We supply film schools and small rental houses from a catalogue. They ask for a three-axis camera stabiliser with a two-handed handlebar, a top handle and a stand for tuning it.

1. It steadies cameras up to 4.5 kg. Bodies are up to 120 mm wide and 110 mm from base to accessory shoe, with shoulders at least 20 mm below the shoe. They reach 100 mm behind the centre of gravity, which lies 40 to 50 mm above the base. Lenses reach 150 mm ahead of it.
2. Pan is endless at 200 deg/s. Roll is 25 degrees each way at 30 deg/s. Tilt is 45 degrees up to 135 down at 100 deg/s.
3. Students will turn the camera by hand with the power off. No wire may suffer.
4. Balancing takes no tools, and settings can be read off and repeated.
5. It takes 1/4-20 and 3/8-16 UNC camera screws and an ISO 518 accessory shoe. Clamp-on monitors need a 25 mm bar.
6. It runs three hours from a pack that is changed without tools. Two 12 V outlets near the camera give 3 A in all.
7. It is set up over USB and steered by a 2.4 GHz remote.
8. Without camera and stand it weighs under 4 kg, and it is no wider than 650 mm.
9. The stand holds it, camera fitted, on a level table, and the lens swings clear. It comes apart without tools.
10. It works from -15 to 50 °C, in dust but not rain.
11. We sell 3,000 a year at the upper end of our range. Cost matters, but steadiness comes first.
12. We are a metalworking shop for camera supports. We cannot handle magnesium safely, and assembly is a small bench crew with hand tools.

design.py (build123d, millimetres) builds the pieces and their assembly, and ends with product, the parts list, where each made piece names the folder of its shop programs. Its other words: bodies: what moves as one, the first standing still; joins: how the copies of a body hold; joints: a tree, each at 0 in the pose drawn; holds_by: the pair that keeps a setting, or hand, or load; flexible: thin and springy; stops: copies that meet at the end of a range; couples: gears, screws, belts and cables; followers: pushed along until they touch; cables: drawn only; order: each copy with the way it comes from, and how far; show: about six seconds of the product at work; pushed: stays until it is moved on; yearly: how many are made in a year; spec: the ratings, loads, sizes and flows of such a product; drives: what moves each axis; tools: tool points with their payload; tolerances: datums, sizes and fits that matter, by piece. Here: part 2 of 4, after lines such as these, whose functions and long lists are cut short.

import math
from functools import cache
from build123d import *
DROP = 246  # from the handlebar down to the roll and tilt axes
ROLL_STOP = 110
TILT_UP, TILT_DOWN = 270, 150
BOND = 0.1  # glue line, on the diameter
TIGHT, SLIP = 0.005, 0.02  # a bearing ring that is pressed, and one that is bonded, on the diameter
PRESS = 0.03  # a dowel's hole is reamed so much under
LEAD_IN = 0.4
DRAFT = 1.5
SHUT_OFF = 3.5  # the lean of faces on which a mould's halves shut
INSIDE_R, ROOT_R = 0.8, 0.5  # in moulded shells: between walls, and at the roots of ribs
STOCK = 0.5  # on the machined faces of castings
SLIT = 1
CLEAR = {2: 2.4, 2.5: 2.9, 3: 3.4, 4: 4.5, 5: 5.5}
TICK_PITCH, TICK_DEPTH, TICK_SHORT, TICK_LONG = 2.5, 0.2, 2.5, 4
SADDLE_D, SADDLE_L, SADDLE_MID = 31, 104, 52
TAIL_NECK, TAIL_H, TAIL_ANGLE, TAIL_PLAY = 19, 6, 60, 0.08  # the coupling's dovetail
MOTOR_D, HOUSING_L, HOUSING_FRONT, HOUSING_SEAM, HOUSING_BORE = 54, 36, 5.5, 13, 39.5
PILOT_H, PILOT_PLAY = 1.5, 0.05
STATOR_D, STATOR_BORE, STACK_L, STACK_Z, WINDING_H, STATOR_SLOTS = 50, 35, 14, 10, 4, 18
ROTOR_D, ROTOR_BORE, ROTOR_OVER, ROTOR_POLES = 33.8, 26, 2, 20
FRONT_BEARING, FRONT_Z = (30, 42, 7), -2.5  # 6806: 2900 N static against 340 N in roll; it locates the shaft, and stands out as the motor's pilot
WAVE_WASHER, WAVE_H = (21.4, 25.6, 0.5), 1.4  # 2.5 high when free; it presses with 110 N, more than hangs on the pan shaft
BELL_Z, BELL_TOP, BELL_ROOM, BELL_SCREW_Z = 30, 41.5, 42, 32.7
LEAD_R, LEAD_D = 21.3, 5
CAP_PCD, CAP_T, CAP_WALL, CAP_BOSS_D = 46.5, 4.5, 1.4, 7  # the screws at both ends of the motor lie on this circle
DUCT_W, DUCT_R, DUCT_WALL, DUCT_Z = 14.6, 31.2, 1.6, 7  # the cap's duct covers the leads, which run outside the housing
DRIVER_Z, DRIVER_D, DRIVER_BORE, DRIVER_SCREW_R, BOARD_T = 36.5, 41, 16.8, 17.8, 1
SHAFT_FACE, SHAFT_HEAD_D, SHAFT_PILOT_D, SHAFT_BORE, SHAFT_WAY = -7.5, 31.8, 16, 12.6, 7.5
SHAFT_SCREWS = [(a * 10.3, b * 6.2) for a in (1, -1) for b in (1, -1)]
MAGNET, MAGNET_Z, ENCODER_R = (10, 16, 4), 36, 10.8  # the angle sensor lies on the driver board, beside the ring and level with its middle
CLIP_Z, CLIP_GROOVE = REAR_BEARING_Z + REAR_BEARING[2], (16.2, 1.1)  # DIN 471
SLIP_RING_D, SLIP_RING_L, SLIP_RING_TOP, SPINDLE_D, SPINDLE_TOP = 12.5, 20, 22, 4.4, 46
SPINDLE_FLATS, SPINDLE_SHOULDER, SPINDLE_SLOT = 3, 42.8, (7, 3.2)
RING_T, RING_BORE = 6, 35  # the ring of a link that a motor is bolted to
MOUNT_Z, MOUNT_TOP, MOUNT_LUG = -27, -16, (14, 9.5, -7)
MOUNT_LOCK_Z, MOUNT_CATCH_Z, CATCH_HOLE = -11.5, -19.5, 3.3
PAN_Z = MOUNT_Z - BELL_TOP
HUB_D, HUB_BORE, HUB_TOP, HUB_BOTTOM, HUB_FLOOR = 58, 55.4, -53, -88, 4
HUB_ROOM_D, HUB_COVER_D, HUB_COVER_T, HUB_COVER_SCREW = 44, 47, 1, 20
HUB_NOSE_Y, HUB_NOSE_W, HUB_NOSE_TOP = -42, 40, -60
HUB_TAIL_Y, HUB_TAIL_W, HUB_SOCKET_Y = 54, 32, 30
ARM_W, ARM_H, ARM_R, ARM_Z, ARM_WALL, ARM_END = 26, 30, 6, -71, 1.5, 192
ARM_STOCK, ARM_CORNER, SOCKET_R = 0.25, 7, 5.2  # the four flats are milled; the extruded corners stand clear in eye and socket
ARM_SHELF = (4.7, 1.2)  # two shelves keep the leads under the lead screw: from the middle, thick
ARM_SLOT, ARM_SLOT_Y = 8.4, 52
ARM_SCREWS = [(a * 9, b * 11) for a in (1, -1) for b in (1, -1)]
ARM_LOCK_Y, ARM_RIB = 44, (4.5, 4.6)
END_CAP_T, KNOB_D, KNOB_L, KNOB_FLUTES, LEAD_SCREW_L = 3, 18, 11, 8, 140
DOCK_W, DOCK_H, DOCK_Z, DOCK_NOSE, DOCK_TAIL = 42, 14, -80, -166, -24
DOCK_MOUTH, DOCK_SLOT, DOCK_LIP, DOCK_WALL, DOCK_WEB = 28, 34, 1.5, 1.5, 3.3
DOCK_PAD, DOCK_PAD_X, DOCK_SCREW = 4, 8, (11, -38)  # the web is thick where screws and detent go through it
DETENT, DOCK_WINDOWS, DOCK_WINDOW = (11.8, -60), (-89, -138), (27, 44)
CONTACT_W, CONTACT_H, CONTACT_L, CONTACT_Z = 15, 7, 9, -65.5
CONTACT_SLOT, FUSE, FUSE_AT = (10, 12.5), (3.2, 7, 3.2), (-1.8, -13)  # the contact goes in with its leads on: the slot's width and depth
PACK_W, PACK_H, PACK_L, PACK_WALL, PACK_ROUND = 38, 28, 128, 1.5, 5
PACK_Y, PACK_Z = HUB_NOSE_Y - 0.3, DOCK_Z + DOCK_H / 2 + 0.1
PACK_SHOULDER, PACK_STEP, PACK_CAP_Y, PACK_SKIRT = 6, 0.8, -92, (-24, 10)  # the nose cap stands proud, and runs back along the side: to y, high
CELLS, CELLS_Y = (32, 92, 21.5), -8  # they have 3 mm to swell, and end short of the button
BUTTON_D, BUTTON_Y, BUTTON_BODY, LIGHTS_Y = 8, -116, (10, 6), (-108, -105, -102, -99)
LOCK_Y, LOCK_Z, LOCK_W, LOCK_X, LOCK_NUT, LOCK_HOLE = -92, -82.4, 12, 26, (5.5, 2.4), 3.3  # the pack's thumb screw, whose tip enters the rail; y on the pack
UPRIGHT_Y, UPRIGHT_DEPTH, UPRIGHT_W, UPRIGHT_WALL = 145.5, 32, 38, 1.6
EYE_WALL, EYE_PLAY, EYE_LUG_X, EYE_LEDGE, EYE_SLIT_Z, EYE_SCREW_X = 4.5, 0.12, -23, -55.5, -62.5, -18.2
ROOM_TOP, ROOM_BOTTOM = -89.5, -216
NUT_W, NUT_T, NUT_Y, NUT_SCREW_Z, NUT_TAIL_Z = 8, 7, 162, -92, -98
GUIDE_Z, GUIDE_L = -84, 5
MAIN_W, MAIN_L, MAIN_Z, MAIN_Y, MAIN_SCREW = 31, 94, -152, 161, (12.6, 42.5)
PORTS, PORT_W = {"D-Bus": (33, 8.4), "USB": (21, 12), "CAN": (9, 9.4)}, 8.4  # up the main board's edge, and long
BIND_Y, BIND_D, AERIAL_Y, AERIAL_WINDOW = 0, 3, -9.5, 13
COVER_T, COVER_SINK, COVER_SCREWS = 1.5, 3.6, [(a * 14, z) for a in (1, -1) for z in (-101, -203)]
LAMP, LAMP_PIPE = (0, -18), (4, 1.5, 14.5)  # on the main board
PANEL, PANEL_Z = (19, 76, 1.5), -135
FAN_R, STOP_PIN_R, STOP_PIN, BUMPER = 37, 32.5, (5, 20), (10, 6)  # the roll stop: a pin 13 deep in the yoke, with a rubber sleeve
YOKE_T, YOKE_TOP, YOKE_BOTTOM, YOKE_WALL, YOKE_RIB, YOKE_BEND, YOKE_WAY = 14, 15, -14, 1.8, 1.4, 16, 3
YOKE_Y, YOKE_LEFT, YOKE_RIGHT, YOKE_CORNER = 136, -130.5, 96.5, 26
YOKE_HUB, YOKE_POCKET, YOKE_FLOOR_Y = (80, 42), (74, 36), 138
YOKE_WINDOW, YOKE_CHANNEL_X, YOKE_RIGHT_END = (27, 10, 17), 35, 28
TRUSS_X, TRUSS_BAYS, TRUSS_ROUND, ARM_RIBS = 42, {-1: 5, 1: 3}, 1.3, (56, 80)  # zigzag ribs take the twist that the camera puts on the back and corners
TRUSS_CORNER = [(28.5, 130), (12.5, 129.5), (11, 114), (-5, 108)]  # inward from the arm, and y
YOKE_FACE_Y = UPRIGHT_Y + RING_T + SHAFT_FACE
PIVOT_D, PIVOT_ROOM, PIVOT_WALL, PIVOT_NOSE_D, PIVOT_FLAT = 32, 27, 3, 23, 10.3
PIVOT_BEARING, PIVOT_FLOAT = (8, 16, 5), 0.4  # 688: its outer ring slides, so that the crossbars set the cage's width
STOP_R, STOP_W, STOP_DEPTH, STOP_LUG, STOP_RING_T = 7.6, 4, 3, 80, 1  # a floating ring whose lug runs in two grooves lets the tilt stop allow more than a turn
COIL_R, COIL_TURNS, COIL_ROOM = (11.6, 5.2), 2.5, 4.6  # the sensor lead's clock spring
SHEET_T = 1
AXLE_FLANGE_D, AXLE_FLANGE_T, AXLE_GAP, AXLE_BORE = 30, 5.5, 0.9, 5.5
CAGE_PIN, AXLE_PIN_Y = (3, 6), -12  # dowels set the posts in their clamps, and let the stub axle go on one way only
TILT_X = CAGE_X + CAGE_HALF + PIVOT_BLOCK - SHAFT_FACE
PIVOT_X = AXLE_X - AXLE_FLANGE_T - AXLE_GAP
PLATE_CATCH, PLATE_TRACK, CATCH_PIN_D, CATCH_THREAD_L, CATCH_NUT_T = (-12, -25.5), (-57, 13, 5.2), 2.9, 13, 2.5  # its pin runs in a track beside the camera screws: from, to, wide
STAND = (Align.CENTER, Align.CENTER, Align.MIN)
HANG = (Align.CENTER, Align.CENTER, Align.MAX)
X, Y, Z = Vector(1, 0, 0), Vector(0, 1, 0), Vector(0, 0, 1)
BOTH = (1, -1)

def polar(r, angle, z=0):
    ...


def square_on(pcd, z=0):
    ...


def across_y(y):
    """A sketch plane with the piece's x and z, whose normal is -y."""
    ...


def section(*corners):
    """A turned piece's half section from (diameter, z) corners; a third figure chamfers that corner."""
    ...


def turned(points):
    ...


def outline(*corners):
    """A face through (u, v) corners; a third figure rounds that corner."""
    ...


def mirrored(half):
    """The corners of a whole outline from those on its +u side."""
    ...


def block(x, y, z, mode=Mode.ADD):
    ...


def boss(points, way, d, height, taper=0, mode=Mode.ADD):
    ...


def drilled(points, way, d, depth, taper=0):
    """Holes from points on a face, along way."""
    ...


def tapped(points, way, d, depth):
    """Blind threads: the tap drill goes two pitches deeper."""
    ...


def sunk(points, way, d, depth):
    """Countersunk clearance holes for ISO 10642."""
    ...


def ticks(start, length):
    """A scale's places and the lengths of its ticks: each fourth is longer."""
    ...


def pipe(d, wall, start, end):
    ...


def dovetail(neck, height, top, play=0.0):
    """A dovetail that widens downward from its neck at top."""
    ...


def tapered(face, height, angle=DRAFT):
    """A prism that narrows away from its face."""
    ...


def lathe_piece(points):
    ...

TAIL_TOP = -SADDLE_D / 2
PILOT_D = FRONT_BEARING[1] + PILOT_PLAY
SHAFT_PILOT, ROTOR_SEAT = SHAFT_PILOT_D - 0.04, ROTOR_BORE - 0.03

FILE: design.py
def make_stator_windings():
    outer, inner = STATOR_D - 3.2, STATOR_BORE + 2.6
    with BuildPart() as piece:
        for z, way in ((0, -1), (STACK_L, 1)):
            turned(section((inner, z), (outer, z), (outer, z + way * WINDING_H, 1.2), (inner, z + way * WINDING_H, 1.2)))
            with Locations((0, 0, z + way * WINDING_H)), PolarLocations((outer + inner) / 4, STATOR_SLOTS):
                Box(7, 0.8, 1.5 * WINDING_H, mode=Mode.SUBTRACT)  # between the coils
    return piece.part


def make_rotor():
    with BuildPart() as piece:
        pipe(ROTOR_D, (ROTOR_D - ROTOR_BORE) / 2, -ROTOR_OVER, STACK_L + ROTOR_OVER)
        with Locations((0, 0, STACK_L / 2)), PolarLocations(ROTOR_D / 2, ROTOR_POLES):
            Box(4.2, 0.5, 2 * STACK_L, mode=Mode.SUBTRACT)  # between the magnets
    return piece.part


def inner_ring(size, outside):
    bore, _, width = size
    return lathe_piece(section((bore, 0, 0.2), (outside, 0), (outside, width), (bore, width, 0.2)))


def outer_ring(size, inside):
    _, outside, width = size
    return lathe_piece(section((inside, 0), (outside, 0, 0.3), (outside, width, 0.3), (inside, width)))


def make_wave_washer():
    inside, outside, thick = WAVE_WASHER
    wave = (WAVE_H - thick) / 2
    rim = lambda d: Edge.make_spline([polar(d / 2, a, wave + wave * math.cos(math.radians(3 * a))) for a in range(0, 360, 10)], periodic=True)
    with BuildPart() as piece:
        extrude(Face.make_surface_from_curves(rim(inside), rim(outside)), thick, dir=Z)
    return piece.part


def make_circlip():
    r = CLIP_GROOVE[0] / 2
    with BuildPart() as piece:
        with BuildSketch():
            with Locations((0, 0.45)):
                Circle(r + 1.85)
            with Locations((0, -r - 1.4)):
                RectangleRounded(10, 3.6, 1)
            Circle(r, mode=Mode.SUBTRACT)
            Rectangle(3.3, 2 * r, align=(Align.CENTER, Align.MAX), mode=Mode.SUBTRACT)
            with Locations(*[(side * 3.3, -r - 1.5) for side in BOTH]):
                Circle(0.85, mode=Mode.SUBTRACT)
        extrude(amount=1)
    return piece.part


def make_ring_magnet():
    return lathe_piece(section((MAGNET[0], 0, 0.2), (MAGNET[1], 0, 0.2), (MAGNET[1], MAGNET[2], 0.2), (MAGNET[0], MAGNET[2], 0.2)))


def make_slip_ring_body():
    low = SLIP_RING_TOP - SLIP_RING_L
    return lathe_piece(section((0, low), (SLIP_RING_D, low, 0.5), (SLIP_RING_D, SLIP_RING_TOP, 0.3), (SPINDLE_D + 0.1, SLIP_RING_TOP), (SPINDLE_D + 0.1, low + 3), (0, low + 3)))


def make_slip_ring_spindle():
    low = SLIP_RING_TOP - SLIP_RING_L + 3.1
    with BuildPart() as piece:
        turned(section((0, low), (SPINDLE_D, low), (SPINDLE_D, SPINDLE_TOP, 0.3), (0, SPINDLE_TOP)))
        for side in BOTH:
            block((-3, 3), (side * SPINDLE_FLATS / 2, side * 3), (SPINDLE_SHOULDER, SPINDLE_TOP), Mode.SUBTRACT)
    return piece.part


def motor_ring(face, way, x):
    """The pilot recess, bore and screw holes of a link's ring; face lies on the motor's side, way points at the motor."""
    frame = Plane(face, x_dir=x, z_dir=way)
    drilled([face], -way, PILOT_D, 0.3 - FRONT_Z)
    drilled([face], -way, RING_BORE, RING_T + 2)
    sunk([frame.from_local_coords(p) for p in square_on(CAP_PCD, -RING_T)], way, 2.5, RING_T)


# ---------------------------------------------------------------- pan coupling, hub and arm

TAIL_FLOOR = TAIL_TOP - TAIL_H
MOUNT_SEAT = MOUNT_Z + 4
MOUNT_LUG_Y = -SADDLE_D / 2 - 1
PAN_MOUNT = section((0, MOUNT_LUG[2]), (MOTOR_D, MOUNT_LUG[2]), (MOTOR_D, MOUNT_Z, 0.3), (BELL_ROOM - 0.08, MOUNT_Z), (BELL_ROOM - 0.08, MOUNT_Z - 0.8, 0.3), (BELL_ROOM - 2.4, MOUNT_Z - 0.8),
                    (BELL_ROOM - 2.4, MOUNT_Z + 1.5), (0, MOUNT_Z + 1.5))


def make_pan_mount():
    width, thick, top = MOUNT_LUG
    with BuildPart() as piece:
        turned(PAN_MOUNT)
        with BuildSketch(Plane.XY.offset(MOUNT_TOP)):
            Circle(MOTOR_D)
            with Locations((0, MOUNT_LUG_Y - thick / 2)):
                RectangleRounded(width, thick, 2, mode=Mode.SUBTRACT)
        extrude(amount=20, mode=Mode.SUBTRACT)
        extrude(Plane.YZ * dovetail(TAIL_NECK, TAIL_H + 0.3, TAIL_TOP, TAIL_PLAY), MOTOR_D, both=True, mode=Mode.SUBTRACT)
        with BuildSketch(Plane.XY.offset(MOUNT_Z)):  # holds the slip ring's spindle by its flats, and lifts off it
            SlotOverall(*SPINDLE_SLOT)
        extrude(amount=MOUNT_TOP - MOUNT_Z, mode=Mode.SUBTRACT)
        drilled(square_on(CAP_PCD, MOUNT_SEAT), -Z, CLEAR[2.5], 4)
        drilled(square_on(CAP_PCD, MOUNT_SEAT), Z, 5, 10)
        drilled([(0, MOUNT_LUG_Y, MOUNT_LOCK_Z)], -Y, 4, thick)
        drilled([(0, TAIL_NECK / 2, MOUNT_CATCH_Z)], Y, 5, MOTOR_D)
    return piece.part


HUB_FACE = PAN_Z + SHAFT_FACE
HUB_COVER_Z = HUB_BOTTOM + HUB_COVER_T
HUB_COVER_SCREWS = [polar(HUB_COVER_SCREW, a, HUB_COVER_Z) for a in (30, 150, 210, 330)]
WEB_Z = DOCK_Z + DOCK_WEB
DOCK_SCREWS = [(side * DOCK_SCREW[0], DOCK_SCREW[1], WEB_Z) for side in BOTH]
HUB_WAY_Z = -80.5
HUB_LEAD_Z, HUB_LEAD_Y = WEB_Z + 3.2, -18


def arm_mouth(y, wider, depth):
    """The lead-in of a hole that the pan arm enters; a positive depth goes forward."""
    with BuildSketch(across_y(y)) as mouth:
        with Locations((0, ARM_Z)):
            RectangleRounded(ARM_W + 2 * wider, ARM_H + 2 * wider, SOCKET_R + wider - BOND)
    extrude(mouth.sketch, depth, taper=45, mode=Mode.SUBTRACT)


def hub_well():
    """Round the shaft's head; it stops short of the dock's seat."""
    with BuildSketch(Plane.XY.offset(HUB_FACE)) as well:
        Circle(HUB_BORE / 2)
        with Locations((0, DOCK_TAIL + 1.5)):
            Rectangle(HUB_D, HUB_D, align=(Align.CENTER, Align.MAX), mode=Mode.SUBTRACT)
        fillet(well.vertices().group_by(Axis.Y)[0], 7.5)
    return well.sketch


def make_pan_hub():
    with BuildPart() as piece:
        with BuildSketch(Plane.XY.offset(HUB_BOTTOM)) as plan:
            Circle(HUB_D / 2)
            add(outline(*mirrored([(HUB_TAIL_W / 2, 0), (HUB_TAIL_W / 2, HUB_TAIL_Y, 2)])))
            add(outline(*mirrored([(HUB_NOSE_W / 2, 0), (HUB_NOSE_W / 2, HUB_NOSE_Y, 2)])))
            fillet([v for v in plan.vertices() if 15 < abs(v.Y) < 30], 7.5)
        extrude(amount=HUB_TOP - HUB_BOTTOM)
        with BuildSketch(Plane.XY.offset(HUB_NOSE_TOP)):
            Rectangle(2 * HUB_D, HUB_D, align=(Align.CENTER, Align.MAX))
            Circle(HUB_D / 2, mode=Mode.SUBTRACT)
        extrude(amount=10, mode=Mode.SUBTRACT)
        drilled([(0, 0, PAN_Z + FRONT_Z)], Z, HUB_BORE, 30)
        extrude(hub_well(), 10, mode=Mode.SUBTRACT)
        drilled([(0, 0, HUB_FACE)], -Z, SHAFT_PILOT_D, HUB_FLOOR)
        drilled([(x, y, HUB_FACE) for x, y in SHAFT_SCREWS], -Z, CLEAR[3], HUB_FLOOR)
        block((-30, 30), (HUB_NOSE_Y, DOCK_TAIL), (HUB_BOTTOM, WEB_Z), Mode.SUBTRACT)  # the dock rail's seat, with a tongue in its slot
        for side in BOTH:
            tongue = side * (DOCK_MOUTH / 2 - 0.2)
            lip = outline((tongue, HUB_NOSE_Y), (side * 30, HUB_NOSE_Y), (side * 30, DOCK_TAIL + 3), (tongue, DOCK_TAIL + 3, 2.6))
            extrude(Plane.XY.offset(PACK_Z + 0.1) * lip, -20, mode=Mode.SUBTRACT)
        with BuildSketch(Plane.XY.offset(HUB_FACE - HUB_FLOOR)) as room:
            Circle(HUB_ROOM_D / 2)
            with Locations(*[(p.X, p.Y) for p in HUB_COVER_SCREWS]):
                Circle(3, mode=Mode.SUBTRACT)
            fillet([v for v in room.vertices() if abs(v.Y) > 1 and Vector(v).length > HUB_ROOM_D / 2 - 0.1], 2.6)
        extrude(amount=-10, mode=Mode.SUBTRACT)
        drilled([(0, 0, HUB_COVER_Z)], -Z, HUB_COVER_D + 0.4, 2)
        with BuildSketch(Plane.XY.offset(HUB_LEAD_Z)):  # the battery leads' way
            with Locations((0, HUB_LEAD_Y)):
                RectangleRounded(CONTACT_SLOT[0], HUB_LEAD_Y - HUB_NOSE_Y, 2.6, align=(Align.CENTER, Align.MAX))
        extrude(amount=-15, mode=Mode.SUBTRACT)
        with BuildSketch(across_y(HUB_NOSE_Y)):
            with Locations((0, CONTACT_Z + CONTACT_H / 2)):
                RectangleRounded(CONTACT_SLOT[0], HUB_D, 2.6, align=(Align.CENTER, Align.MAX))
        extrude(amount=-CONTACT_SLOT[1], mode=Mode.SUBTRACT)
        with BuildSketch(across_y(HUB_NOSE_Y)):
            with Locations((0, CONTACT_Z)):
                RectangleRounded(CONTACT_W + BOND, CONTACT_H + BOND, 2.6)
        extrude(amount=-CONTACT_L, mode=Mode.SUBTRACT)
        with BuildSketch(across_y(HUB_TAIL_Y)):
            with Locations((0, ARM_Z)):
                RectangleRounded(ARM_W + 2 * BOND, ARM_H + 2 * BOND, SOCKET_R)
        extrude(amount=HUB_TAIL_Y - HUB_SOCKET_Y, mode=Mode.SUBTRACT)
        arm_mouth(HUB_TAIL_Y, BOND + LEAD_IN, 2 * LEAD_IN)
        drilled([(0, HUB_SOCKET_Y, HUB_WAY_Z)], -Y, 7, HUB_SOCKET_Y - 15)
        for side in BOTH:
            sunk([(side * HUB_TAIL_W / 2, ARM_LOCK_Y, ARM_Z)], X * -side, 3, 4)
        tapped(DOCK_SCREWS, Z, 3, 5)
        tapped(HUB_COVER_SCREWS, Z, 2, 5.6)
    return piece.part


def make_hub_cover():
    with BuildPart() as piece:
        boss([(0, 0, 0)], Z, HUB_COVER_D, HUB_COVER_T)
        drilled([(p.X, p.Y, 0) for p in HUB_COVER_SCREWS], Z, CLEAR[2], HUB_COVER_T)
    return piece.part


@cache
def arm_section():
    u, v, (bu, bv) = ARM_W / 2 - ARM_WALL, ARM_H / 2 - ARM_WALL, (c - 2.4 for c in ARM_SCREWS[0])
    rib, half = ARM_W / 2 - ARM_RIB[0], ARM_RIB[1] / 2  # takes the hub's screws
    lip, under = ARM_SHELF[0], -half - ARM_SHELF[1]
    corner = [(bu, v, 1), (bu, bv, 2.4), (u, bv, 1)]
    middle = [(u, half, 1), (rib, half, 1), (rib, -half, 0.5), (lip, -half, 0.5), (lip, under, 0.5), (u, under, 1)]
    with BuildSketch() as face:
        RectangleRounded(ARM_W + 2 * ARM_STOCK, ARM_H + 2 * ARM_STOCK, ARM_CORNER)
        add(outline(*mirrored(corner + middle + [(a, -b, r) for a, b, r in reversed(corner)])), mode=Mode.SUBTRACT)
    return face.sketch.face()


ARM_SCALE = ticks(80, 100)


@cache
def arm_blank():
    return extrude(across_y(HUB_SOCKET_Y) * arm_section(), HUB_SOCKET_Y - ARM_END)


def arm_tick(y, length):
    """A tick's two ends on the arm's top."""
    return (ARM_W / 2 - ARM_R - 0.5 - length, y, ARM_H / 2), (ARM_W / 2 - ARM_R - 0.5, y, ARM_H / 2)


def make_pan_arm():
    with BuildPart() as piece:
        add(arm_blank())
        block((-ARM_W / 2, ARM_W / 2), (0, ARM_END), (-ARM_H / 2, ARM_H / 2), Mode.INTERSECT)
        with BuildSketch(Plane.XY.offset(ARM_WALL + 1 - ARM_H / 2)):
            with Locations((0, ARM_SLOT_Y + 100)):
                SlotOverall(200, ARM_SLOT, rotation=90)
        extrude(amount=-5, mode=Mode.SUBTRACT)
        drilled([(-ARM_W, ARM_LOCK_Y, 0)], X, 3, 2 * ARM_W)
        tapped([(x, ARM_END, z) for x, z in ARM_SCREWS], -Y, 2.5, 6)
        marks = []
        for y, length in ARM_SCALE:
            a, b = arm_tick(y, length)
            vee = outline((y, a[2] - TICK_DEPTH), (y + 2 * TICK_DEPTH, a[2] + TICK_DEPTH), (y - 2 * TICK_DEPTH, a[2] + TICK_DEPTH))
            marks.append(Solid.extrude(Plane.YZ.offset(a[0]) * vee, X * (b[0] - a[0])))
        add(marks, mode=Mode.SUBTRACT)
    return piece.part


def make_arm_end_cap():
    with BuildPart() as piece:
        with BuildSketch():
            RectangleRounded(ARM_W + 2, ARM_H + 2, ARM_R + 1)
        extrude(amount=END_CAP_T)
        chamfer(piece.faces().sort_by(Axis.Z)[-1].edges(), 0.6)
        drilled([(0, 0, 0)], Z, 5.1, END_CAP_T)
        sunk([(x, y, END_CAP_T) for x, y in ARM_SCREWS], -Z, 2.5, END_CAP_T)
    return piece.part


KNOB = section((0, KNOB_L), (KNOB_D, KNOB_L, 1), (KNOB_D, 1), (12, 1), (12, 0), (5, 0), (5, 7), (4.2, 7), (4.2, 8.4), (0, 9.66))
KNOB_SET_Z = 4.5


def make_balance_knob():
    with BuildPart() as piece:
        turned(KNOB)
        with PolarLocations(KNOB_D / 2 + 2.3, KNOB_FLUTES, 180 / KNOB_FLUTES):
            Cylinder(3.2, 2 * KNOB_L, mode=Mode.SUBTRACT, align=STAND)
        drilled([(0, 0, KNOB_SET_Z)], X, 3, KNOB_D)
    return piece.part


def make_balance_nut():
    with BuildPart() as piece:
        with BuildSketch():
            with Locations((0, (NUT_TAIL_Z - ARM_Z) / 2)):
                SlotCenterToCenter(ARM_Z - NUT_TAIL_Z, NUT_W, rotation=90)
        extrude(amount=NUT_T)
        drilled([(0, 0, 0)], Z, 5, NUT_T)
        drilled([(0, NUT_SCREW_Z - ARM_Z, 0)], Z, CLEAR[3], NUT_T)
    return piece.part


def make_lead_guide():
    """It rides in the arm's slot ahead of the nut, and keeps the leads off the slot's edges."""
    with BuildPart() as piece:
        Box(NUT_W, NUT_W, GUIDE_L, align=HANG)
        Box(NUT_W - 2, NUT_W - 2, GUIDE_L, align=HANG, mode=Mode.SUBTRACT)
    return piece.part


# ---------------------------------------------------------------- battery dock and pack


@cache
def dock_section():
    top, mouth, slot = DOCK_H / 2, DOCK_MOUTH / 2, DOCK_SLOT / 2
    lip, wall = top - DOCK_LIP, slot + DOCK_LIP
    return outline(*mirrored([(slot, DOCK_WEB), (slot, lip), (mouth, lip), (mouth, top, 0.5), (DOCK_W / 2, top, 0.7), (DOCK_W / 2, lip - 0.5), (wall, lip - 1.5), (wall, 1.5 - lip), (DOCK_W / 2, 0.5 - lip),
                              (DOCK_W / 2, -top, 0.7), (mouth, -top, 0.5), (mouth, -lip), (slot, -lip), (slot, DOCK_WEB - DOCK_PAD), (DOCK_PAD_X, DOCK_WEB - DOCK_PAD), (DOCK_PAD_X - 2, DOCK_WEB - DOCK_WALL)]))


@cache
def dock_blank():
    return extrude(across_y(DOCK_TAIL) * dock_section(), DOCK_TAIL - DOCK_NOSE)


def make_dock_rail():
    with BuildPart() as piece:
        add(dock_blank())
        drilled([(x, y, DOCK_WEB) for x, y, _ in DOCK_SCREWS], -Z, CLEAR[3], DOCK_PAD)
        drilled([(*DETENT, DOCK_WEB)], -Z, 4, DOCK_PAD)
        drilled([(DOCK_SLOT / 2, PACK_Y + LOCK_Y, LOCK_Z - DOCK_Z)], X, LOCK_HOLE, DOCK_W)
        with BuildSketch(Plane.XY.offset(DOCK_WEB)):
            with Locations(*[(0, y) for y in DOCK_WINDOWS]):
                RectangleRounded(*DOCK_WINDOW, 5.2)
        extrude(amount=-DOCK_PAD, mode=Mode.SUBTRACT)
    return piece.part


PACK_TABS = (-5.5, -123)
PACK_RUNNER = (WEB_Z - PACK_Z + 0.2, DOCK_H / 2 - DOCK_LIP + DOCK_Z - PACK_Z - 0.2)
BUTTON_Z = PACK_H - PACK_WALL - 0.1  # the switch's shoulder
LOCK_AT = (DOCK_W / 2 + 0.3, LOCK_Y, LOCK_Z - PACK_Z)  # the lug's inner face


PACK_DRAFT = 0.6
RUNNER_Y, RUNNER_WEB, RUNNER_TOE = (-4, 10 - PACK_L), DOCK_MOUTH / 2 - 0.3, 3.2  # its ends at the toe; the web's outer face; from there in to the toe
SHUT_OFF_SLOPE = math.tan(math.radians(SHUT_OFF))


def from_side(corners, start, end, angle=PACK_DRAFT):
    """An outline seen from +x, which narrows from x = start to x = end."""
    return tapered(outline(*corners), end - start, angle).moved(Plane.YZ.offset(start).location)


def pack_form(inset, *side):
    """side: the outline seen from +x. The long edges are round."""
    half, top = PACK_W / 2 - inset, PACK_H - inset
    with BuildPart() as form:
        extrude(Plane.YZ * outline(*side), half + 1, taper=PACK_DRAFT)
        extrude(Plane.XZ * outline((0, -0.3), (half, -0.3, 1.7), (half, top + 0.1, PACK_SHOULDER - inset), (0, top + 0.1)), 2 * PACK_L, both=True, mode=Mode.INTERSECT)
    return form.part


@cache
def pack_room():
    """All its corners are round: a form that is INSIDE_R smaller, grown by so much."""
    inset = PACK_WALL + INSIDE_R
    half, top, nose = PACK_W / 2 - inset, PACK_H - inset, inset - PACK_L
    with BuildPart() as room:
        add(from_side([(-inset, inset), (-inset, top, 0.7), (nose, top, PACK_ROUND - inset), (nose, inset)], -0.5, half + 1))
        extrude(Plane.XZ * outline((-1, 0), (half, 0), (half, top + 0.1, PACK_SHOULDER - inset), (-1, top + 0.1)), 2 * PACK_L, both=True, mode=Mode.INTERSECT)
        offset(amount=INSIDE_R)
        split(bisect_by=Plane.YZ)
    return room.part


@cache
def pack_windows():
    """For the contact and the button, and the hollows where the charge lights shine through the wall."""
    wide, high, z = (CONTACT_W + BOND) / 2, (CONTACT_H + BOND) / 2, CONTACT_Z - PACK_Z
    mouth = high + wide * SHUT_OFF_SLOPE
    with BuildPart() as windows:
        extrude(across_y(1) * outline((0, z - mouth), (wide, z - high, 2.6), (wide, z + high, 2.6), (0, z + mouth)), 1 + PACK_WALL + 0.3, dir=-Y)
        boss([(0, BUTTON_Y, PACK_H + 2)], -Z, BUTTON_D + 0.2, 2 + PACK_WALL + 0.3)
        boss([(0, y, PACK_H + 2) for y in LIGHTS_Y], -Z, 1.6, 2 + PACK_STEP)
        add(from_side([(1, 0), (1, PACK_H + 2), (-PACK_L, PACK_H + 2), (-PACK_L, 0)], 0, wide + 1, SHUT_OFF), mode=Mode.INTERSECT)
    return windows.part


@cache
def runner_span():
    """The runner's ends lean, and so does all that lies between it and the parting."""
    toe = RUNNER_WEB - RUNNER_TOE
    (back, front), more = RUNNER_Y, toe * SHUT_OFF_SLOPE
    return [(back + more, PACK_RUNNER[0] - more), (back + more, 3), (front - more, 3), (front - more, PACK_RUNNER[0] - more)]


@cache
def pack_half():
    """The half at +x; y runs back to 0 at the contact end, z up from the dock."""
    (low, high), web, edge = PACK_RUNNER, RUNNER_WEB, DOCK_SLOT / 2 - 0.3
    (tail, skirt), nose, top, rail = PACK_SKIRT, -PACK_L - PACK_STEP, PACK_H + PACK_STEP, DOCK_NOSE - PACK_Y - 0.6
    with BuildPart() as runner:
        extrude(Plane.XZ * outline((web - RUNNER_TOE, low), (edge, low + 0.08), (edge, high - 0.05), (web, high, ROOT_R), (web, 0.1, INSIDE_R), (web + 2, 0.35), (web + 2, 0.5), (0, 0.5), (0, 0),
                                   (web - PACK_WALL, -0.12, INSIDE_R), (web - PACK_WALL, high, ROOT_R), (web - RUNNER_TOE, high - 0.03)), PACK_L, dir=-Y)
        add(from_side([(y, math.copysign(PACK_H, z)) for y, z in runner_span()], 0, edge + 1, SHUT_OFF), mode=Mode.INTERSECT)
    with BuildPart() as room:
        add(pack_room())
        shelf, bulkhead, wall = BUTTON_Z - BUTTON_BODY[1], CELLS_Y - CELLS[1] - 1, PACK_W / 2 - PACK_WALL + 0.1
        for y, z in (((BUTTON_Y - 4, BUTTON_Y + 4), (shelf - 1.4, shelf + 0.15)), ((bulkhead - 1.4, bulkhead), (PACK_WALL - 0.5, shelf - 2))):  # a shelf takes the finger's push, and a bulkhead the cells
            add(from_side([(y[0], z[0]), (y[1], z[0]), (y[1], z[1]), (y[0], z[1])], wall, 0), mode=Mode.SUBTRACT)
            fillet(room.edges(Select.NEW), ROOT_R)
    with BuildPart() as piece:
        add(pack_form(0, (0, 0, 2), (0, PACK_H, 3), (-PACK_L, PACK_H, PACK_ROUND), (-PACK_L, 0, 2)))
        add(pack_form(-PACK_STEP, (tail + 4, 0), (tail, skirt), (PACK_CAP_Y + 7, skirt), (PACK_CAP_Y, skirt + 7), (PACK_CAP_Y, top), (nose, top, PACK_ROUND), (nose, 0, 2)))
        add(room.part, mode=Mode.SUBTRACT)
        add(runner.part)
        stop = [(rail + 1.5, 1), (rail + 1.5, 0.2), (rail, -0.05, ROOT_R), (rail, low - 1), (rail - 2, low - 1), (rail - 2, -0.05, ROOT_R), (rail - 3, 0.25), (rail - 3, 1)]
        add(from_side(stop, 0, PACK_W / 2 - 1))  # it meets the rail's end, so that the pack goes on one way only
        with BuildSketch(Plane.YZ):  # the detent's notch
            with Locations((DETENT[1] - PACK_Y, low - 0.65)):
                Circle(1.27)
        extrude(amount=DOCK_W, mode=Mode.SUBTRACT)
        add(pack_windows(), mode=Mode.SUBTRACT)
    return piece.part


@cache
def lock_room():
    """Between the lug and the pack's underside, where the rail passes, and the nut's pocket."""
    x, y, z = LOCK_AT
    half = LOCK_W / 2 + x * SHUT_OFF_SLOPE
    with BuildPart() as room:
        add(from_side([(y - half, z - half), (y + half, z - half), (y + half, 3), (y - half, 3)], 0, x + 1, SHUT_OFF))
        extrude(across_y(y) * outline((0, 0.5), (x, 0.28, ROOT_R), (x, -PACK_H), (0, -PACK_H)), LOCK_W, both=True, mode=Mode.INTERSECT)
        with BuildSketch(Plane.YZ.offset(x)):
            with Locations((y, z)):
                RegularPolygon(LOCK_NUT[0] / 2, 6, major_radius=False)
        extrude(amount=LOCK_NUT[1])
    return room.part


def make_right_pack_shell():
    with BuildPart() as piece:
        add(pack_half())
        roof = PACK_H - PACK_WALL
        for y in PACK_TABS:  # ribs whose ends locate the other half for welding
            block((-1.5, 0), (y - 0.7, y + 0.7), (roof - 1.5, roof - 0.3))
            extrude(Plane.YZ * outline((y - 1, roof - 1.6), (y + 1, roof - 1.6), (y + 1, roof + 0.1), (y - 1, roof + 0.1)), PACK_W / 2 - PACK_SHOULDER + 3.7, taper=-PACK_DRAFT)
        with BuildSketch(Plane.YZ.offset(PACK_W / 2 - 1)):
            with Locations((LOCK_Y, 3.5)):
                RectangleRounded(LOCK_W, 3.5 - LOCK_AT[2] + LOCK_W / 2 - 0.5, 3, align=(Align.CENTER, Align.MAX))
        extrude(amount=LOCK_X - PACK_W / 2 + 1, taper=DRAFT)
        add(lock_room(), mode=Mode.SUBTRACT)
        drilled([LOCK_AT], X, CLEAR[3], LOCK_X)
    return piece.part


def make_left_pack_shell():
    with BuildPart() as piece:
        add(mirror(pack_half(), Plane.YZ, mode=Mode.PRIVATE))
    return piece.part


def make_cell_pack():
    with BuildPart() as piece:
        Box(*CELLS)
        fillet(piece.edges().filter_by(Axis.Y), 3)
    return piece.part


def contact_body(length):
    with BuildSketch(Plane.XZ) as face:
        RectangleRounded(CONTACT_W, CONTACT_H, 2.6)
    extrude(face.sketch, length)


def make_dock_contact():
    with BuildPart() as piece:
        contact_body(-CONTACT_L + 0.1)
        with GridLocations(3, 0, 4, 1):
            Box(0.6, 5, 4, align=(Align.CENTER, Align.MAX, Align.CENTER))
    return piece.part


def make_pack_contact():
    with BuildPart() as piece:
        contact_body(6)
        block((-9, 9), (-PACK_WALL - 0.25, -PACK_WALL - 1.5), (-4.5, 4.5))
        with GridLocations(3, 0, 4, 1):
            Box(0.6, 5, 4.2, align=(Align.CENTER, Align.MAX, Align.CENTER), mode=Mode.SUBTRACT)
    return piece.part


def make_power_button():
    wide, deep = BUTTON_BODY
    top = PACK_H + PACK_STEP + 0.3 - BUTTON_Z
    return lathe_piece(section((0, top), (BUTTON_D, top, 0.4), (BUTTON_D, 0), (wide, 0), (wide, -deep), (0, -deep)))


def make_dock_fuse():
    with BuildPart() as piece:
        Box(*FUSE, align=HANG)
    return piece.part


def make_ball_plunger():
    with BuildPart() as piece:
        turned(section((0, 0), (4, 0, 0.4), (4, -9, 0.4), (0, -9)))
        with Locations((0, 0, -0.45)):
            Sphere(1.25)
        block((-0.3, 0.3), (-2, 2), (-9, -8), Mode.SUBTRACT)
    return piece.part


def make_safety_catch():
    return lathe_piece(section((0, 7), (8, 7, 0.8), (8, 1.5), (6, 1.5), (6, 0), (5, 0), (5, -CATCH_THREAD_L), (CATCH_PIN_D, -CATCH_THREAD_L), (CATCH_PIN_D, -CATCH_THREAD_L - 4.5, 0.4), (0, -CATCH_THREAD_L - 4.5)))


# ---------------------------------------------------------------- upright

RING_Y = UPRIGHT_Y + RING_T
MAIN_SCREWS = [(a * MAIN_SCREW[0], MAIN_Y, MAIN_Z + b * MAIN_SCREW[1]) for a in BOTH for b in BOTH]
COVER_TAPS = [(x, UPRIGHT_Y, z) for x, z in COVER_SCREWS]
PANEL_Y, PANEL_X = MAIN_Y - BOARD_T - 1.3, UPRIGHT_W / 2 - 0.6
UPRIGHT_DRAFT = 1


@cache
def duct_notch():
    """In the upright's foot, for the roll motor's duct."""
    with BuildPart() as notch:
        with BuildSketch(across_y(RING_Y + STOCK)):
            with Locations((0, DUCT_R - 0.4 - DROP)):
                RectangleRounded(DUCT_W - 0.8, 6, 2.2, align=(Align.CENTER, Align.MAX))
        extrude(amount=-UPRIGHT_DEPTH, taper=-SHUT_OFF)
    return notch.part


@cache
def upright_casting():
    half, eye_top, eye_half = UPRIGHT_W / 2, ARM_Z + ARM_H / 2 + EYE_WALL, ARM_W / 2 + EYE_WALL
    front, reach = across_y(UPRIGHT_Y), 90 - (180 - ROLL_STOP)
    room = half - UPRIGHT_WALL
    with BuildPart() as casting:
        with BuildSketch(front) as body:
            add(outline((half, -DROP), (half, ARM_Z, 20), (eye_half + 0.5, eye_top, ARM_R + EYE_WALL), (EYE_SCREW_X + 4.6, eye_top, 2), (EYE_SCREW_X + 4.6, EYE_LEDGE + 0.9), (EYE_LUG_X, EYE_LEDGE + 0.9, 1.2),
                        (EYE_LUG_X, ARM_Z - 3, 3), (-half, ARM_Z - 9, 3), (-half, -DROP)))
            with Locations((0, -DROP)):
                Circle(MOTOR_D / 2 + 0.5, mode=Mode.SUBTRACT)
                Rectangle(MOTOR_D, 44, mode=Mode.SUBTRACT)
            fillet(body.vertices().group_by(Axis.Y)[0], 1)
        extrude(amount=-UPRIGHT_DEPTH, taper=UPRIGHT_DRAFT)
        with BuildSketch(front) as ring:  # its shoulders stop the roll
            with Locations((0, -DROP)):
                Circle(FAN_R)
                start, way = polar(BUMPER[0] / 2, reach + 90), polar(50, reach)
                add(outline(*mirrored([(start.X + way.X / 5, start.Y + way.Y / 5), ((start + way).X, (start + way).Y), (50, 50)])), mode=Mode.INTERSECT)
                Circle(MOTOR_D / 2)
        extrude(amount=-RING_T - STOCK, taper=UPRIGHT_DRAFT)
        tab = lambda z, inner: [(room, z - 3.5), (inner, z - 3.5, 2), (inner, z + 3.5, 2), (room, z + 3.5)]
        top, bottom = COVER_SCREWS[0][1], COVER_SCREWS[1][1]
        wall = [(room, ROOM_BOTTOM, 2), *tab(bottom, 11.3), *tab(top, 11.3), (room, ROOM_TOP, 2)]
        extrude(front * outline(*mirrored(wall)), UPRIGHT_WALL - UPRIGHT_DEPTH, taper=UPRIGHT_DRAFT, mode=Mode.SUBTRACT)
        back = across_y(UPRIGHT_Y + UPRIGHT_DEPTH - 1)
        with BuildSketch(back):  # ledges for the main board and the balance nut
            for x, _, z in MAIN_SCREWS:
                inner, outer = math.copysign(9, x), math.copysign(room + 0.6, x)
                add(outline((outer, z - 3), (inner, z - 3, 2), (inner, z + 3, 2), (outer, z + 3)))
        extrude(amount=UPRIGHT_Y + UPRIGHT_DEPTH - 1 - MAIN_Y, taper=UPRIGHT_DRAFT)
        with BuildSketch(back):
            with Locations((0, NUT_TAIL_Z + 4.5)):
                RectangleRounded(6.6, 16, 2.5)
        extrude(amount=UPRIGHT_Y + UPRIGHT_DEPTH - 1 - NUT_Y, taper=UPRIGHT_DRAFT)
        with BuildSketch(front):
            with Locations((0, ARM_Z - ARM_H / 2 - 3)):
                RectangleRounded(NUT_W + 1.2, 12, 1.5)
        extrude(amount=UPRIGHT_Y - NUT_Y, taper=UPRIGHT_DRAFT, mode=Mode.SUBTRACT)
        add(duct_notch(), mode=Mode.SUBTRACT)
        with BuildSketch(front):
            with Locations((0, ARM_Z)):
                RectangleRounded(ARM_W - 0.6, ARM_H - 0.6, ARM_R)
        extrude(amount=-UPRIGHT_DEPTH, taper=UPRIGHT_DRAFT, mode=Mode.SUBTRACT)
        arm_mouth(UPRIGHT_Y, 2 * LEAD_IN, -4 * LEAD_IN)
        for y, way in ((UPRIGHT_Y, -1), (UPRIGHT_Y + UPRIGHT_DEPTH, 1)):  # the clamp's lug is cored to a web round its screw
            with BuildSketch(across_y(y)):
                with Locations((EYE_SCREW_X + 0.4, EYE_SLIT_Z - 3)):
                    SlotOverall(17, 5, rotation=90)
            extrude(amount=way * (UPRIGHT_DEPTH / 2 - 3.6), taper=3, mode=Mode.SUBTRACT)
        drilled([(0, UPRIGHT_Y, -DROP)], Y, RING_BORE - 1, RING_T + STOCK, 2)
    return casting.part

def make_upright():
    with BuildPart() as piece:
        add(upright_casting())
        drilled([(0, RING_Y, -DROP)], Y, MOTOR_D + 0.6, 2)
        motor_ring(Vector(0, RING_Y, -DROP), Y, Z)
        with BuildSketch(across_y(UPRIGHT_Y)):
            with Locations((0, ARM_Z)):
                RectangleRounded(ARM_W + EYE_PLAY, ARM_H + EYE_PLAY, SOCKET_R)
        extrude(amount=-UPRIGHT_DEPTH, mode=Mode.SUBTRACT)
        through = (UPRIGHT_Y, UPRIGHT_Y + UPRIGHT_DEPTH)
        block((-30, EYE_SCREW_X + 4.6), through, (EYE_LEDGE, EYE_LEDGE + 2), Mode.SUBTRACT)
        block((-30, 0), through, (EYE_SLIT_Z - SLIT / 2, EYE_SLIT_Z + SLIT / 2), Mode.SUBTRACT)
        drilled([EYE_LOCK], -Z, CLEAR[3], EYE_LEDGE - EYE_SLIT_Z)
        tapped([(*EYE_LOCK[:2], EYE_SLIT_Z - SLIT / 2)], -Z, 3, 6.5)
        tapped([(0, NUT_Y, NUT_SCREW_Z)], Y, 3, 6)
        tapped(MAIN_SCREWS, Y, 2, 6)
        tapped(COVER_TAPS, Y, 2.5, 7.5)
        drilled(COVER_TAPS, Y, COVER_SINK, 1, 45)  # the screws' cones reach through the thin cover
        with BuildSketch(Plane.YZ.offset(PANEL_X)):
            with Locations((PANEL_Y, PANEL_Z)):
                RectangleRounded(PANEL[0] + 0.4, PANEL[1] + 0.4, 3.2)
        extrude(amount=2, mode=Mode.SUBTRACT)
        with BuildSketch(Plane.YZ.offset(PANEL_X)):
            for y, length in [*PORTS.values(), (AERIAL_Y, AERIAL_WINDOW)]:
                with Locations((PANEL_Y, MAIN_Z + y)):
                    RectangleRounded(PORT_W, length, 2.6)
            with Locations((PANEL_Y, MAIN_Z + BIND_Y)):
                Circle(BIND_D / 2)
        extrude(amount=-3, mode=Mode.SUBTRACT)
    return piece.part


EYE_LOCK = (EYE_SCREW_X, UPRIGHT_Y + UPRIGHT_DEPTH / 2, EYE_LEDGE)


def make_upright_cover():
    """Of metal: it closes the channel against twist. It lies on z = 0; y runs up the upright."""
    half = UPRIGHT_W / 2 - 0.3
    with BuildPart() as piece:
        extrude(outline(*mirrored([(half, ROOM_TOP + 1, 2.5), (half, ROOM_BOTTOM - 2, 4), (7, ROOM_BOTTOM - 6, 3)])), COVER_T)
        with BuildSketch():
            with Locations((LAMP[0], MAIN_Z + LAMP[1])):
                SlotOverall(LAMP_PIPE[0] + BOND, LAMP_PIPE[1] + BOND)
        extrude(amount=COVER_T, mode=Mode.SUBTRACT)
        sunk([(x, y, COVER_T) for x, y in COVER_SCREWS], -Z, 2.5, COVER_T)
    return piece.part


def make_light_pipe():
    with BuildPart() as piece:
        with BuildSketch():
            SlotOverall(*LAMP_PIPE[:2])
        extrude(amount=-LAMP_PIPE[2])
    return piece.part


@cache
def panel_windows():
    with BuildPart() as windows:
        for y, length in PORTS.values():
            add(tapered(Pos(0, MAIN_Z + y - PANEL_Z) * outline(*mirrored([(PORT_W / 2, length / 2, 2.6), (PORT_W / 2, -length / 2, 2.6)])), PANEL[2] + 0.8, 3))
        boss([(0, MAIN_Z + BIND_Y - PANEL_Z, 0)], Z, BIND_D, PANEL[2] + 0.8, 3)
    return windows.part


def make_port_panel():
    """Of plastic, so that the aerial behind it is free."""
    with BuildPart() as piece:
        with BuildSketch():
            RectangleRounded(*PANEL[:2], 3)
        extrude(amount=PANEL[2] + 0.8, taper=2)
        add(panel_windows(), mode=Mode.SUBTRACT)
    return piece.part


def bare_board(size, radius, holes):
    with BuildPart() as piece:
        with BuildSketch():
            RectangleRounded(*size, radius)
            with Locations(*holes):
                Circle(1.2, mode=Mode.SUBTRACT)
        extrude(amount=BOARD_T)
    return piece.part


MAIN_HOLES = [(x, z - MAIN_Z) for x, _, z in MAIN_SCREWS]


def make_main_board():
    return bare_board((MAIN_W, MAIN_L), 1.5, MAIN_HOLES)


# ---------------------------------------------------------------- yoke


def yoke_half(side, start, end, width, rounding=0):
    """The plan of one half, from x = start on the back to y = end on the arm."""
    arm = YOKE_RIGHT if side > 0 else YOKE_LEFT
    slant, edges = math.tan(math.radians(22.5)), []
    for off in (width / 2, -width / 2):
        tip, bend = [rounding] * bool(rounding), YOKE_BEND + off
        edges.append([(side * start, YOKE_Y + off, *tip), (arm - side * (YOKE_CORNER - off * slant), YOKE_Y + off, bend), (arm + side * off, YOKE_Y - YOKE_CORNER + off * slant, bend), (arm + side * off, end, *tip)])
    return edges[0] + edges[1][::-1]


def drafted(face, up, down):
    """Both ways from the parting."""
    add([tapered(face, up), tapered(face, down)])


YOKE_SCREW_OFF, YOKE_BOSS_D = YOKE_T / 2 - 2.9, 5.6
YOKE_SCREWS = {-1: [(-TRUSS_X, YOKE_Y + YOKE_SCREW_OFF), (-90, YOKE_Y + YOKE_SCREW_OFF), (YOKE_LEFT - YOKE_SCREW_OFF, 106), (YOKE_LEFT - YOKE_SCREW_OFF, 26)],
               1: [(TRUSS_X, YOKE_Y + YOKE_SCREW_OFF), (YOKE_RIGHT + YOKE_SCREW_OFF, 106), (YOKE_RIGHT + YOKE_SCREW_OFF, 40)]}
YOKE_TAB_W = 12
YOKE_FRONT = YOKE_Y - YOKE_T / 2 - 0.3  # the base's levers and screws pass inside it, with the lower bar at its lowest
YOKE_SLEEVE, YOKE_SLEEVE_L = (YOKE_CHANNEL_X - 3, YOKE_FLOOR_Y - LEAD_D / 2), 4.4
PIVOT_OUT = YOKE_LEFT - YOKE_T / 2
RING_X = TILT_X - RING_T
GUSSET_X = RING_X + 0.5  # the gusset stands behind the ring's inner face, so that the lower bar's cam lever passes it at any height


def yoke_ribs(side):
    """The two ends of each rib."""
    arm, wall, bays = YOKE_RIGHT if side > 0 else YOKE_LEFT, YOKE_T / 2 - YOKE_WALL, TRUSS_BAYS[side]
    corner = [(arm - side * u, y) for u, y in TRUSS_CORNER]
    knees = [(side * TRUSS_X + k * (corner[0][0] - side * TRUSS_X) / bays, YOKE_Y + wall * (-1) ** k) for k in range(bays)] + corner
    return [*zip(knees, knees[1:]), *[((arm - wall, y), (arm + wall, y)) for y in ARM_RIBS]]


def yoke_channel(side, end):
    """Open below: a way for the cable all along, and over it the cells between the ribs."""
    width, top = YOKE_T - 2 * YOKE_WALL + 0.1, YOKE_BOTTOM + YOKE_WAY
    with BuildSketch() as cells:
        add(outline(*yoke_half(side, YOKE_CHANNEL_X + 0.3 + TRUSS_ROUND, end + 0.3 + TRUSS_ROUND, width - 2 * TRUSS_ROUND)))
        for a, b in yoke_ribs(side):
            SlotCenterPoint((Vector(a) + Vector(b)) / 2, b, YOKE_RIB + 2 * TRUSS_ROUND, mode=Mode.SUBTRACT)
        with Locations(*YOKE_SCREWS[side]):
            Circle(YOKE_BOSS_D / 2 + TRUSS_ROUND, mode=Mode.SUBTRACT)
    with BuildPart() as channel:
        add(tapered(Pos(0, 0, -24) * outline(*yoke_half(side, YOKE_CHANNEL_X, end, width + 0.5, 1.5)), top + 24, 1))
        boss([(x, y, top) for x, y in YOKE_SCREWS[side]], -Z, YOKE_BOSS_D - 0.2, top + 24, 1, Mode.SUBTRACT)
        add([tapered(Pos(0, 0, top) * Face(cell.outer_wire().offset_2d(TRUSS_ROUND)), YOKE_TOP - YOKE_WALL - top, 1) for cell in cells.faces() if cell.area > 3])
    return channel.part


@cache
def yoke_slides():
    """The side cores: the hub's pocket, drawn forward, the pivot's room, drawn to the left, and two holes in the stop pin's tab, drawn back."""
    with BuildPart() as pocket:
        with BuildSketch(across_y(YOKE_FLOOR_Y)):
            SlotOverall(*YOKE_POCKET)
        extrude(amount=14, taper=-DRAFT)
        for side in BOTH:  # a wall shuts each channel, but for the notch that the cable's sleeve lies in
            wall = outline(*[(side * x, z) for x, z in ((YOKE_CHANNEL_X - 2, -15), (45, -15), (45, 15), (YOKE_CHANNEL_X - 2, 15))])
            add(tapered(wall, 8.7).moved(across_y(YOKE_FLOOR_Y).location), mode=Mode.SUBTRACT)
        r = LEAD_D / 2
        extrude(Plane.YZ * outline((YOKE_FRONT, -r - 0.2), (YOKE_FLOOR_Y, -r + 0.04, r - 0.05), (YOKE_FLOOR_Y, r - 0.04, r - 0.05), (YOKE_FRONT, r + 0.2)), YOKE_SLEEVE[0] + YOKE_SLEEVE_L + 0.1, both=True)
    with BuildPart() as room:
        boss([(PIVOT_OUT - 2, 0, 0)], X, PIVOT_ROOM - 0.4, PIVOT_X - PIVOT_WALL - PIVOT_OUT + 1.5, 2)
    with BuildPart() as pins:
        boss([(0, YOKE_FACE_Y, z - STOP_PIN_R) for z in (0, 1.5 * STOP_PIN[0])], -Y, STOP_PIN[0] - STOCK, YOKE_T + 1.5, 2)
    return pocket.part, room.part, pins.part


@cache
def yoke_casting():
    left, right = yoke_half(-1, 0, 2, YOKE_T), yoke_half(1, 0, YOKE_RIGHT_END, YOKE_T)
    with BuildPart() as frame:
        drafted(outline(*left[1:-1], *right[-2:0:-1]), YOKE_TOP, YOKE_BOTTOM)
        chamfer([e for e in frame.faces().sort_by(Axis.Z)[-1].edges()], 1.3)
    with BuildPart() as hub:
        drafted(outline(*mirrored([(50, YOKE_FRONT), (50, YOKE_Y + YOKE_T / 2 + 0.3)])), 25, -25)
        with BuildSketch(across_y(YOKE_FACE_Y + 2)):
            SlotOverall(*YOKE_HUB)
        extrude(amount=25, mode=Mode.INTERSECT)
    with BuildPart() as pad:
        drafted(outline(*mirrored([(20, YOKE_FLOOR_Y + 1), (20, YOKE_FACE_Y + STOCK + 0.3)])), 20, -20)
        boss([(0, YOKE_FLOOR_Y, 0)], Y, SHAFT_HEAD_D, 10, mode=Mode.INTERSECT)
    with BuildPart() as pivot:
        drafted(outline((PIVOT_OUT - STOCK - 0.3, -20), (PIVOT_X - 0.05, -20), (PIVOT_X - 0.05, 20), (PIVOT_OUT - STOCK - 0.3, 20)), 20, -20)
        boss([(PIVOT_OUT - 5, 0, 0)], X, PIVOT_D, 30, mode=Mode.INTERSECT)
    with BuildPart() as ring:
        drafted(outline((RING_X - STOCK - 0.4, -30), (TILT_X + STOCK + 0.4, -30), (TILT_X + STOCK + 0.4, 30), (RING_X - STOCK - 0.4, 30)), 30, -30)
        boss([(RING_X - 2, 0, 0)], X, MOTOR_D, RING_T + 4, mode=Mode.INTERSECT)
    with BuildPart() as gusset:
        drafted(outline((GUSSET_X, 0), (TILT_X + STOCK + 0.4, 0), (TILT_X + STOCK + 0.4, 40), (GUSSET_X, 40)), 30, -30)
        with BuildSketch(Plane.YZ.offset(RING_X - 2)):
            add(outline((13.5, 23.38), (13.5, -23.38), (34, YOKE_BOTTOM + 2), (34, YOKE_TOP - 3)))
        extrude(amount=RING_T + 4, mode=Mode.INTERSECT)
    with BuildPart() as casting:
        add([frame.part, hub.part, pad.part, pivot.part, ring.part, gusset.part])
        add(tapered(Pos(0, YOKE_Y, -19) * outline(*mirrored([(YOKE_TAB_W / 2, 6.7, 1.5), (YOKE_TAB_W / 2, -6.7, 1.5)])), 19 - STOP_PIN_R - YOKE_TAB_W / 2))  # carries the roll stop's pin
        add([yoke_channel(-1, 10), yoke_channel(1, YOKE_RIGHT_END + 2), *yoke_slides()], mode=Mode.SUBTRACT)
    return casting.part


STOP_TRAVEL = (TILT_UP + TILT_DOWN) / 2  # of the ring in the housing, and of the axle on the ring
STOP_REST = 180  # the lug lies at the front, in the middle of the housing's groove
STOP_PLAY = 0.3


def arc_slot(z, start, arc, width):
    with BuildSketch(Plane.XY.offset(z)) as slot:
        with BuildLine():
            path = CenterArc((0, 0), STOP_R, start, arc)
        SlotArc(path, width)
    return slot.sketch


def stop_groove(z, before):
    """The groove in which the lug travels, from so many degrees before its rest."""
    return arc_slot(z, STOP_REST - STOP_LUG / 2 - before, STOP_LUG + STOP_TRAVEL, STOP_W)


def axle_groove():
    return stop_groove(AXLE_FLANGE_T - STOP_DEPTH, TILT_UP - STOP_TRAVEL / 2)


def pivot_nose(play):
    """The flat sets the tilt stops' angle."""
    with BuildSketch() as nose:
        Circle(PIVOT_NOSE_D / 2 + 2 * play)
        with Locations((PIVOT_FLAT + play, 0)):
            Rectangle(PIVOT_D, PIVOT_D, align=(Align.MIN, Align.CENTER), mode=Mode.SUBTRACT)
        if play:
            fillet(nose.vertices().group_by(Axis.X)[-1], 2.6)
    return nose.sketch


DUCT_SEAT = (DUCT_R + 0.4 - MOTOR_D / 2 + 4, DUCT_W + 0.6)


def make_yoke():
    with BuildPart() as piece:
        add(yoke_casting())
        block((-20, 20), (YOKE_FACE_Y, 150), (-18, 18), Mode.SUBTRACT)
        drilled([(0, YOKE_FACE_Y, 0)], -Y, SHAFT_PILOT_D, 8)
        drilled([(z, YOKE_FACE_Y, x) for x, z in SHAFT_SCREWS], -Y, CLEAR[3], 8)
        drilled([(0, YOKE_FACE_Y, -STOP_PIN_R)], -Y, STOP_PIN[0] - PRESS, YOKE_T + 2)
        with BuildSketch(across_y(YOKE_FACE_Y)):
            with Locations(*[(side * YOKE_WINDOW[0], 0) for side in BOTH]):
                RectangleRounded(*YOKE_WINDOW[1:], 3.5)
        extrude(amount=8, mode=Mode.SUBTRACT)
        drilled([(TILT_X, 0, 0)], X, MOTOR_D + 0.6, 2)
        drilled([(RING_X, 0, 0)], -X, MOTOR_D + 0.6, 2)
        motor_ring(Vector(TILT_X, 0, 0), X, Y)
        with BuildSketch(Plane.YZ.offset(TILT_X - 1.6)):  # the lead's way into the tilt motor's duct
            with Locations((DUCT_R + 0.4, 0)):
                RectangleRounded(*DUCT_SEAT, 2.6, align=(Align.MAX, Align.CENTER))
        extrude(amount=YOKE_T, mode=Mode.SUBTRACT)
        drilled([(PIVOT_OUT, 0, 0)], -X, PIVOT_D + 0.6, 2)
        drilled([(PIVOT_X - PIVOT_WALL, 0, 0)], -X, PIVOT_ROOM, YOKE_T)
        extrude(Plane.YZ.offset(PIVOT_X + 1) * pivot_nose(BOND), -PIVOT_WALL - 1, mode=Mode.SUBTRACT)
        tapped([(x, y, YOKE_BOTTOM) for x, y in YOKE_SCREWS[1] + YOKE_SCREWS[-1]], Z, 2.5, 6)
    return piece.part


def yoke_cover_plan(side):
    return outline(*yoke_half(side, YOKE_CHANNEL_X + 1, YOKE_RIGHT_END + 6 if side > 0 else 9, YOKE_T - 0.4, 1.5))


def yoke_cover(side):
    with BuildPart() as piece:
        extrude(yoke_cover_plan(side), SHEET_T)
        drilled([(x, y, 0) for x, y in YOKE_SCREWS[side]], Z, CLEAR[2.5], SHEET_T)
    return piece.part


def make_left_yoke_cover():
    return yoke_cover(-1)


def make_right_yoke_cover():
    return yoke_cover(1)


HUB_CAP_D, HUB_CAP_H, HUB_CAP_IN, HUB_CAP_WAY = 17.6, 9, 4, 4
PIVOT_CAP_BORE, PIVOT_CAP_H, PIVOT_CAP_WALL = PIVOT_ROOM - 2.5, 1.8, 1.2
PIVOT_CAP = section((0, PIVOT_CAP_H), (PIVOT_ROOM + 3, PIVOT_CAP_H, 0.8), (PIVOT_ROOM + 3, 0), (PIVOT_ROOM - 0.06, 0), (PIVOT_ROOM - 0.06, -1.3, 0.3), (PIVOT_CAP_BORE, -1.3),
                    (PIVOT_CAP_BORE, PIVOT_CAP_H - PIVOT_CAP_WALL), (0, PIVOT_CAP_H - PIVOT_CAP_WALL))
PIVOT_SEAT_Z, STOP_RECESS = STOP_DEPTH + 0.8, (2 * STOP_R + STOP_W, 0.7)
PIVOT_END = PIVOT_SEAT_Z + PIVOT_FLOAT + PIVOT_BEARING[2]
PIVOT_HOUSING = section((10.2, STOP_RECESS[1]), STOP_RECESS, (STOP_RECESS[0], 0), (PIVOT_NOSE_D, 0, 0.3), (PIVOT_NOSE_D, PIVOT_WALL), (PIVOT_ROOM - 0.05, PIVOT_WALL, 0.3), (PIVOT_ROOM - 0.05, PIVOT_END), (PIVOT_BEARING[1], PIVOT_END, 0.3),
                        (PIVOT_BEARING[1], PIVOT_SEAT_Z), (10.2, PIVOT_SEAT_Z))
AXLE_SEAT = AXLE_FLANGE_T + AXLE_GAP + PIVOT_SEAT_Z + PIVOT_FLOAT
COIL_Z = AXLE_SEAT + PIVOT_BEARING[2] + COIL_ROOM / 2 + 0.3
AXLE_END, AXLE_NECK, AXLE_JOURNAL = AXLE_SEAT + PIVOT_BEARING[2] + COIL_ROOM, PIVOT_BEARING[0] + 1.4, PIVOT_BEARING[0] + TIGHT
AXLE = section((AXLE_BORE, -PILOT_H, 0.8), (SHAFT_PILOT, -PILOT_H, 0.3), (SHAFT_PILOT, 0), (AXLE_FLANGE_D, 0, 0.5), (AXLE_FLANGE_D, AXLE_FLANGE_T, 0.5), (AXLE_NECK, AXLE_FLANGE_T), (AXLE_NECK, AXLE_SEAT), (AXLE_JOURNAL, AXLE_SEAT),
               (AXLE_JOURNAL, AXLE_END - COIL_ROOM), (AXLE_JOURNAL - 0.3, AXLE_END - COIL_ROOM + 0.5), (AXLE_JOURNAL - 0.3, AXLE_END, 0.3), (AXLE_BORE, AXLE_END))
AXLE_NOTCH = COIL_ROOM - 0.5


@cache
def hub_cap_core():
    """The hollow, and a notch at each side, so that the cap goes on over the cables."""
    with BuildPart() as core:
        boss([(0, 0, -HUB_CAP_IN)], Z, 13.4, HUB_CAP_IN + HUB_CAP_H - 1.8, 1)
        extrude(Plane.YZ * outline(*mirrored([(3.1, -HUB_CAP_IN), (2.4, HUB_CAP_WAY + 2.5, 2)])), HUB_CAP_D, both=True)
        boss([(0, 0, -HUB_CAP_IN)], Z, HUB_CAP_D + 2, HUB_CAP_IN + HUB_CAP_H, 4, Mode.INTERSECT)
    return core.part


def make_yoke_hub_cap():
    with BuildPart() as piece:
        turned(section((0, HUB_CAP_H), (HUB_CAP_D - 0.6, HUB_CAP_H, 1.2), (HUB_CAP_D, 0), (SHAFT_PILOT_D - BOND, 0), (SHAFT_PILOT_D - 3 * BOND, -HUB_CAP_IN), (0, -HUB_CAP_IN)))
        add(hub_cap_core(), mode=Mode.SUBTRACT)
    return piece.part


def make_pivot_housing():
    """z runs outward from the face with the stop's groove, x to the back, y down."""
    with BuildPart() as piece:
        turned(PIVOT_HOUSING)
        block((PIVOT_FLAT, PIVOT_D), (-PIVOT_D, PIVOT_D), (0, PIVOT_WALL), Mode.SUBTRACT)
        extrude(stop_groove(0, STOP_TRAVEL / 2), STOP_DEPTH, dir=Z, mode=Mode.SUBTRACT)
    return piece.part


def make_stop_ring():
    """It lies in the housing's recess, on z = 0."""
    with BuildPart() as piece:
        pipe(STOP_RECESS[0] - STOP_PLAY, (STOP_RECESS[0] - AXLE_NECK) / 2 - STOP_PLAY, 0, STOP_RING_T)
        lug = arc_slot(0, STOP_REST - STOP_LUG / 2, STOP_LUG, STOP_W - STOP_PLAY - 0.1)
        extrude(lug, STOP_DEPTH + STOP_RING_T - STOP_RECESS[1], dir=Z)
        extrude(lug, STOP_DEPTH, dir=-Z)
    return piece.part


def make_pivot_cap():
    return lathe_piece(PIVOT_CAP)


def make_stub_axle():
    """z runs outward, x to the back, y down."""
    with BuildPart() as piece:
        turned(AXLE)
        drilled([(x, y, 0) for x, y in SHAFT_SCREWS], Z, 3, AXLE_FLANGE_T)
        drilled([(AXLE_PIN_Y, 0, 0)], Z, CAGE_PIN[0] - PRESS, AXLE_FLANGE_T)
        extrude(axle_groove(), STOP_DEPTH, dir=Z, mode=Mode.SUBTRACT)
        block((-AXLE_NECK, AXLE_NECK), (-AXLE_NECK, 0), (AXLE_END - AXLE_NOTCH, AXLE_END), Mode.SUBTRACT)  # the clock spring's inner end goes into the bore
    return piece.part
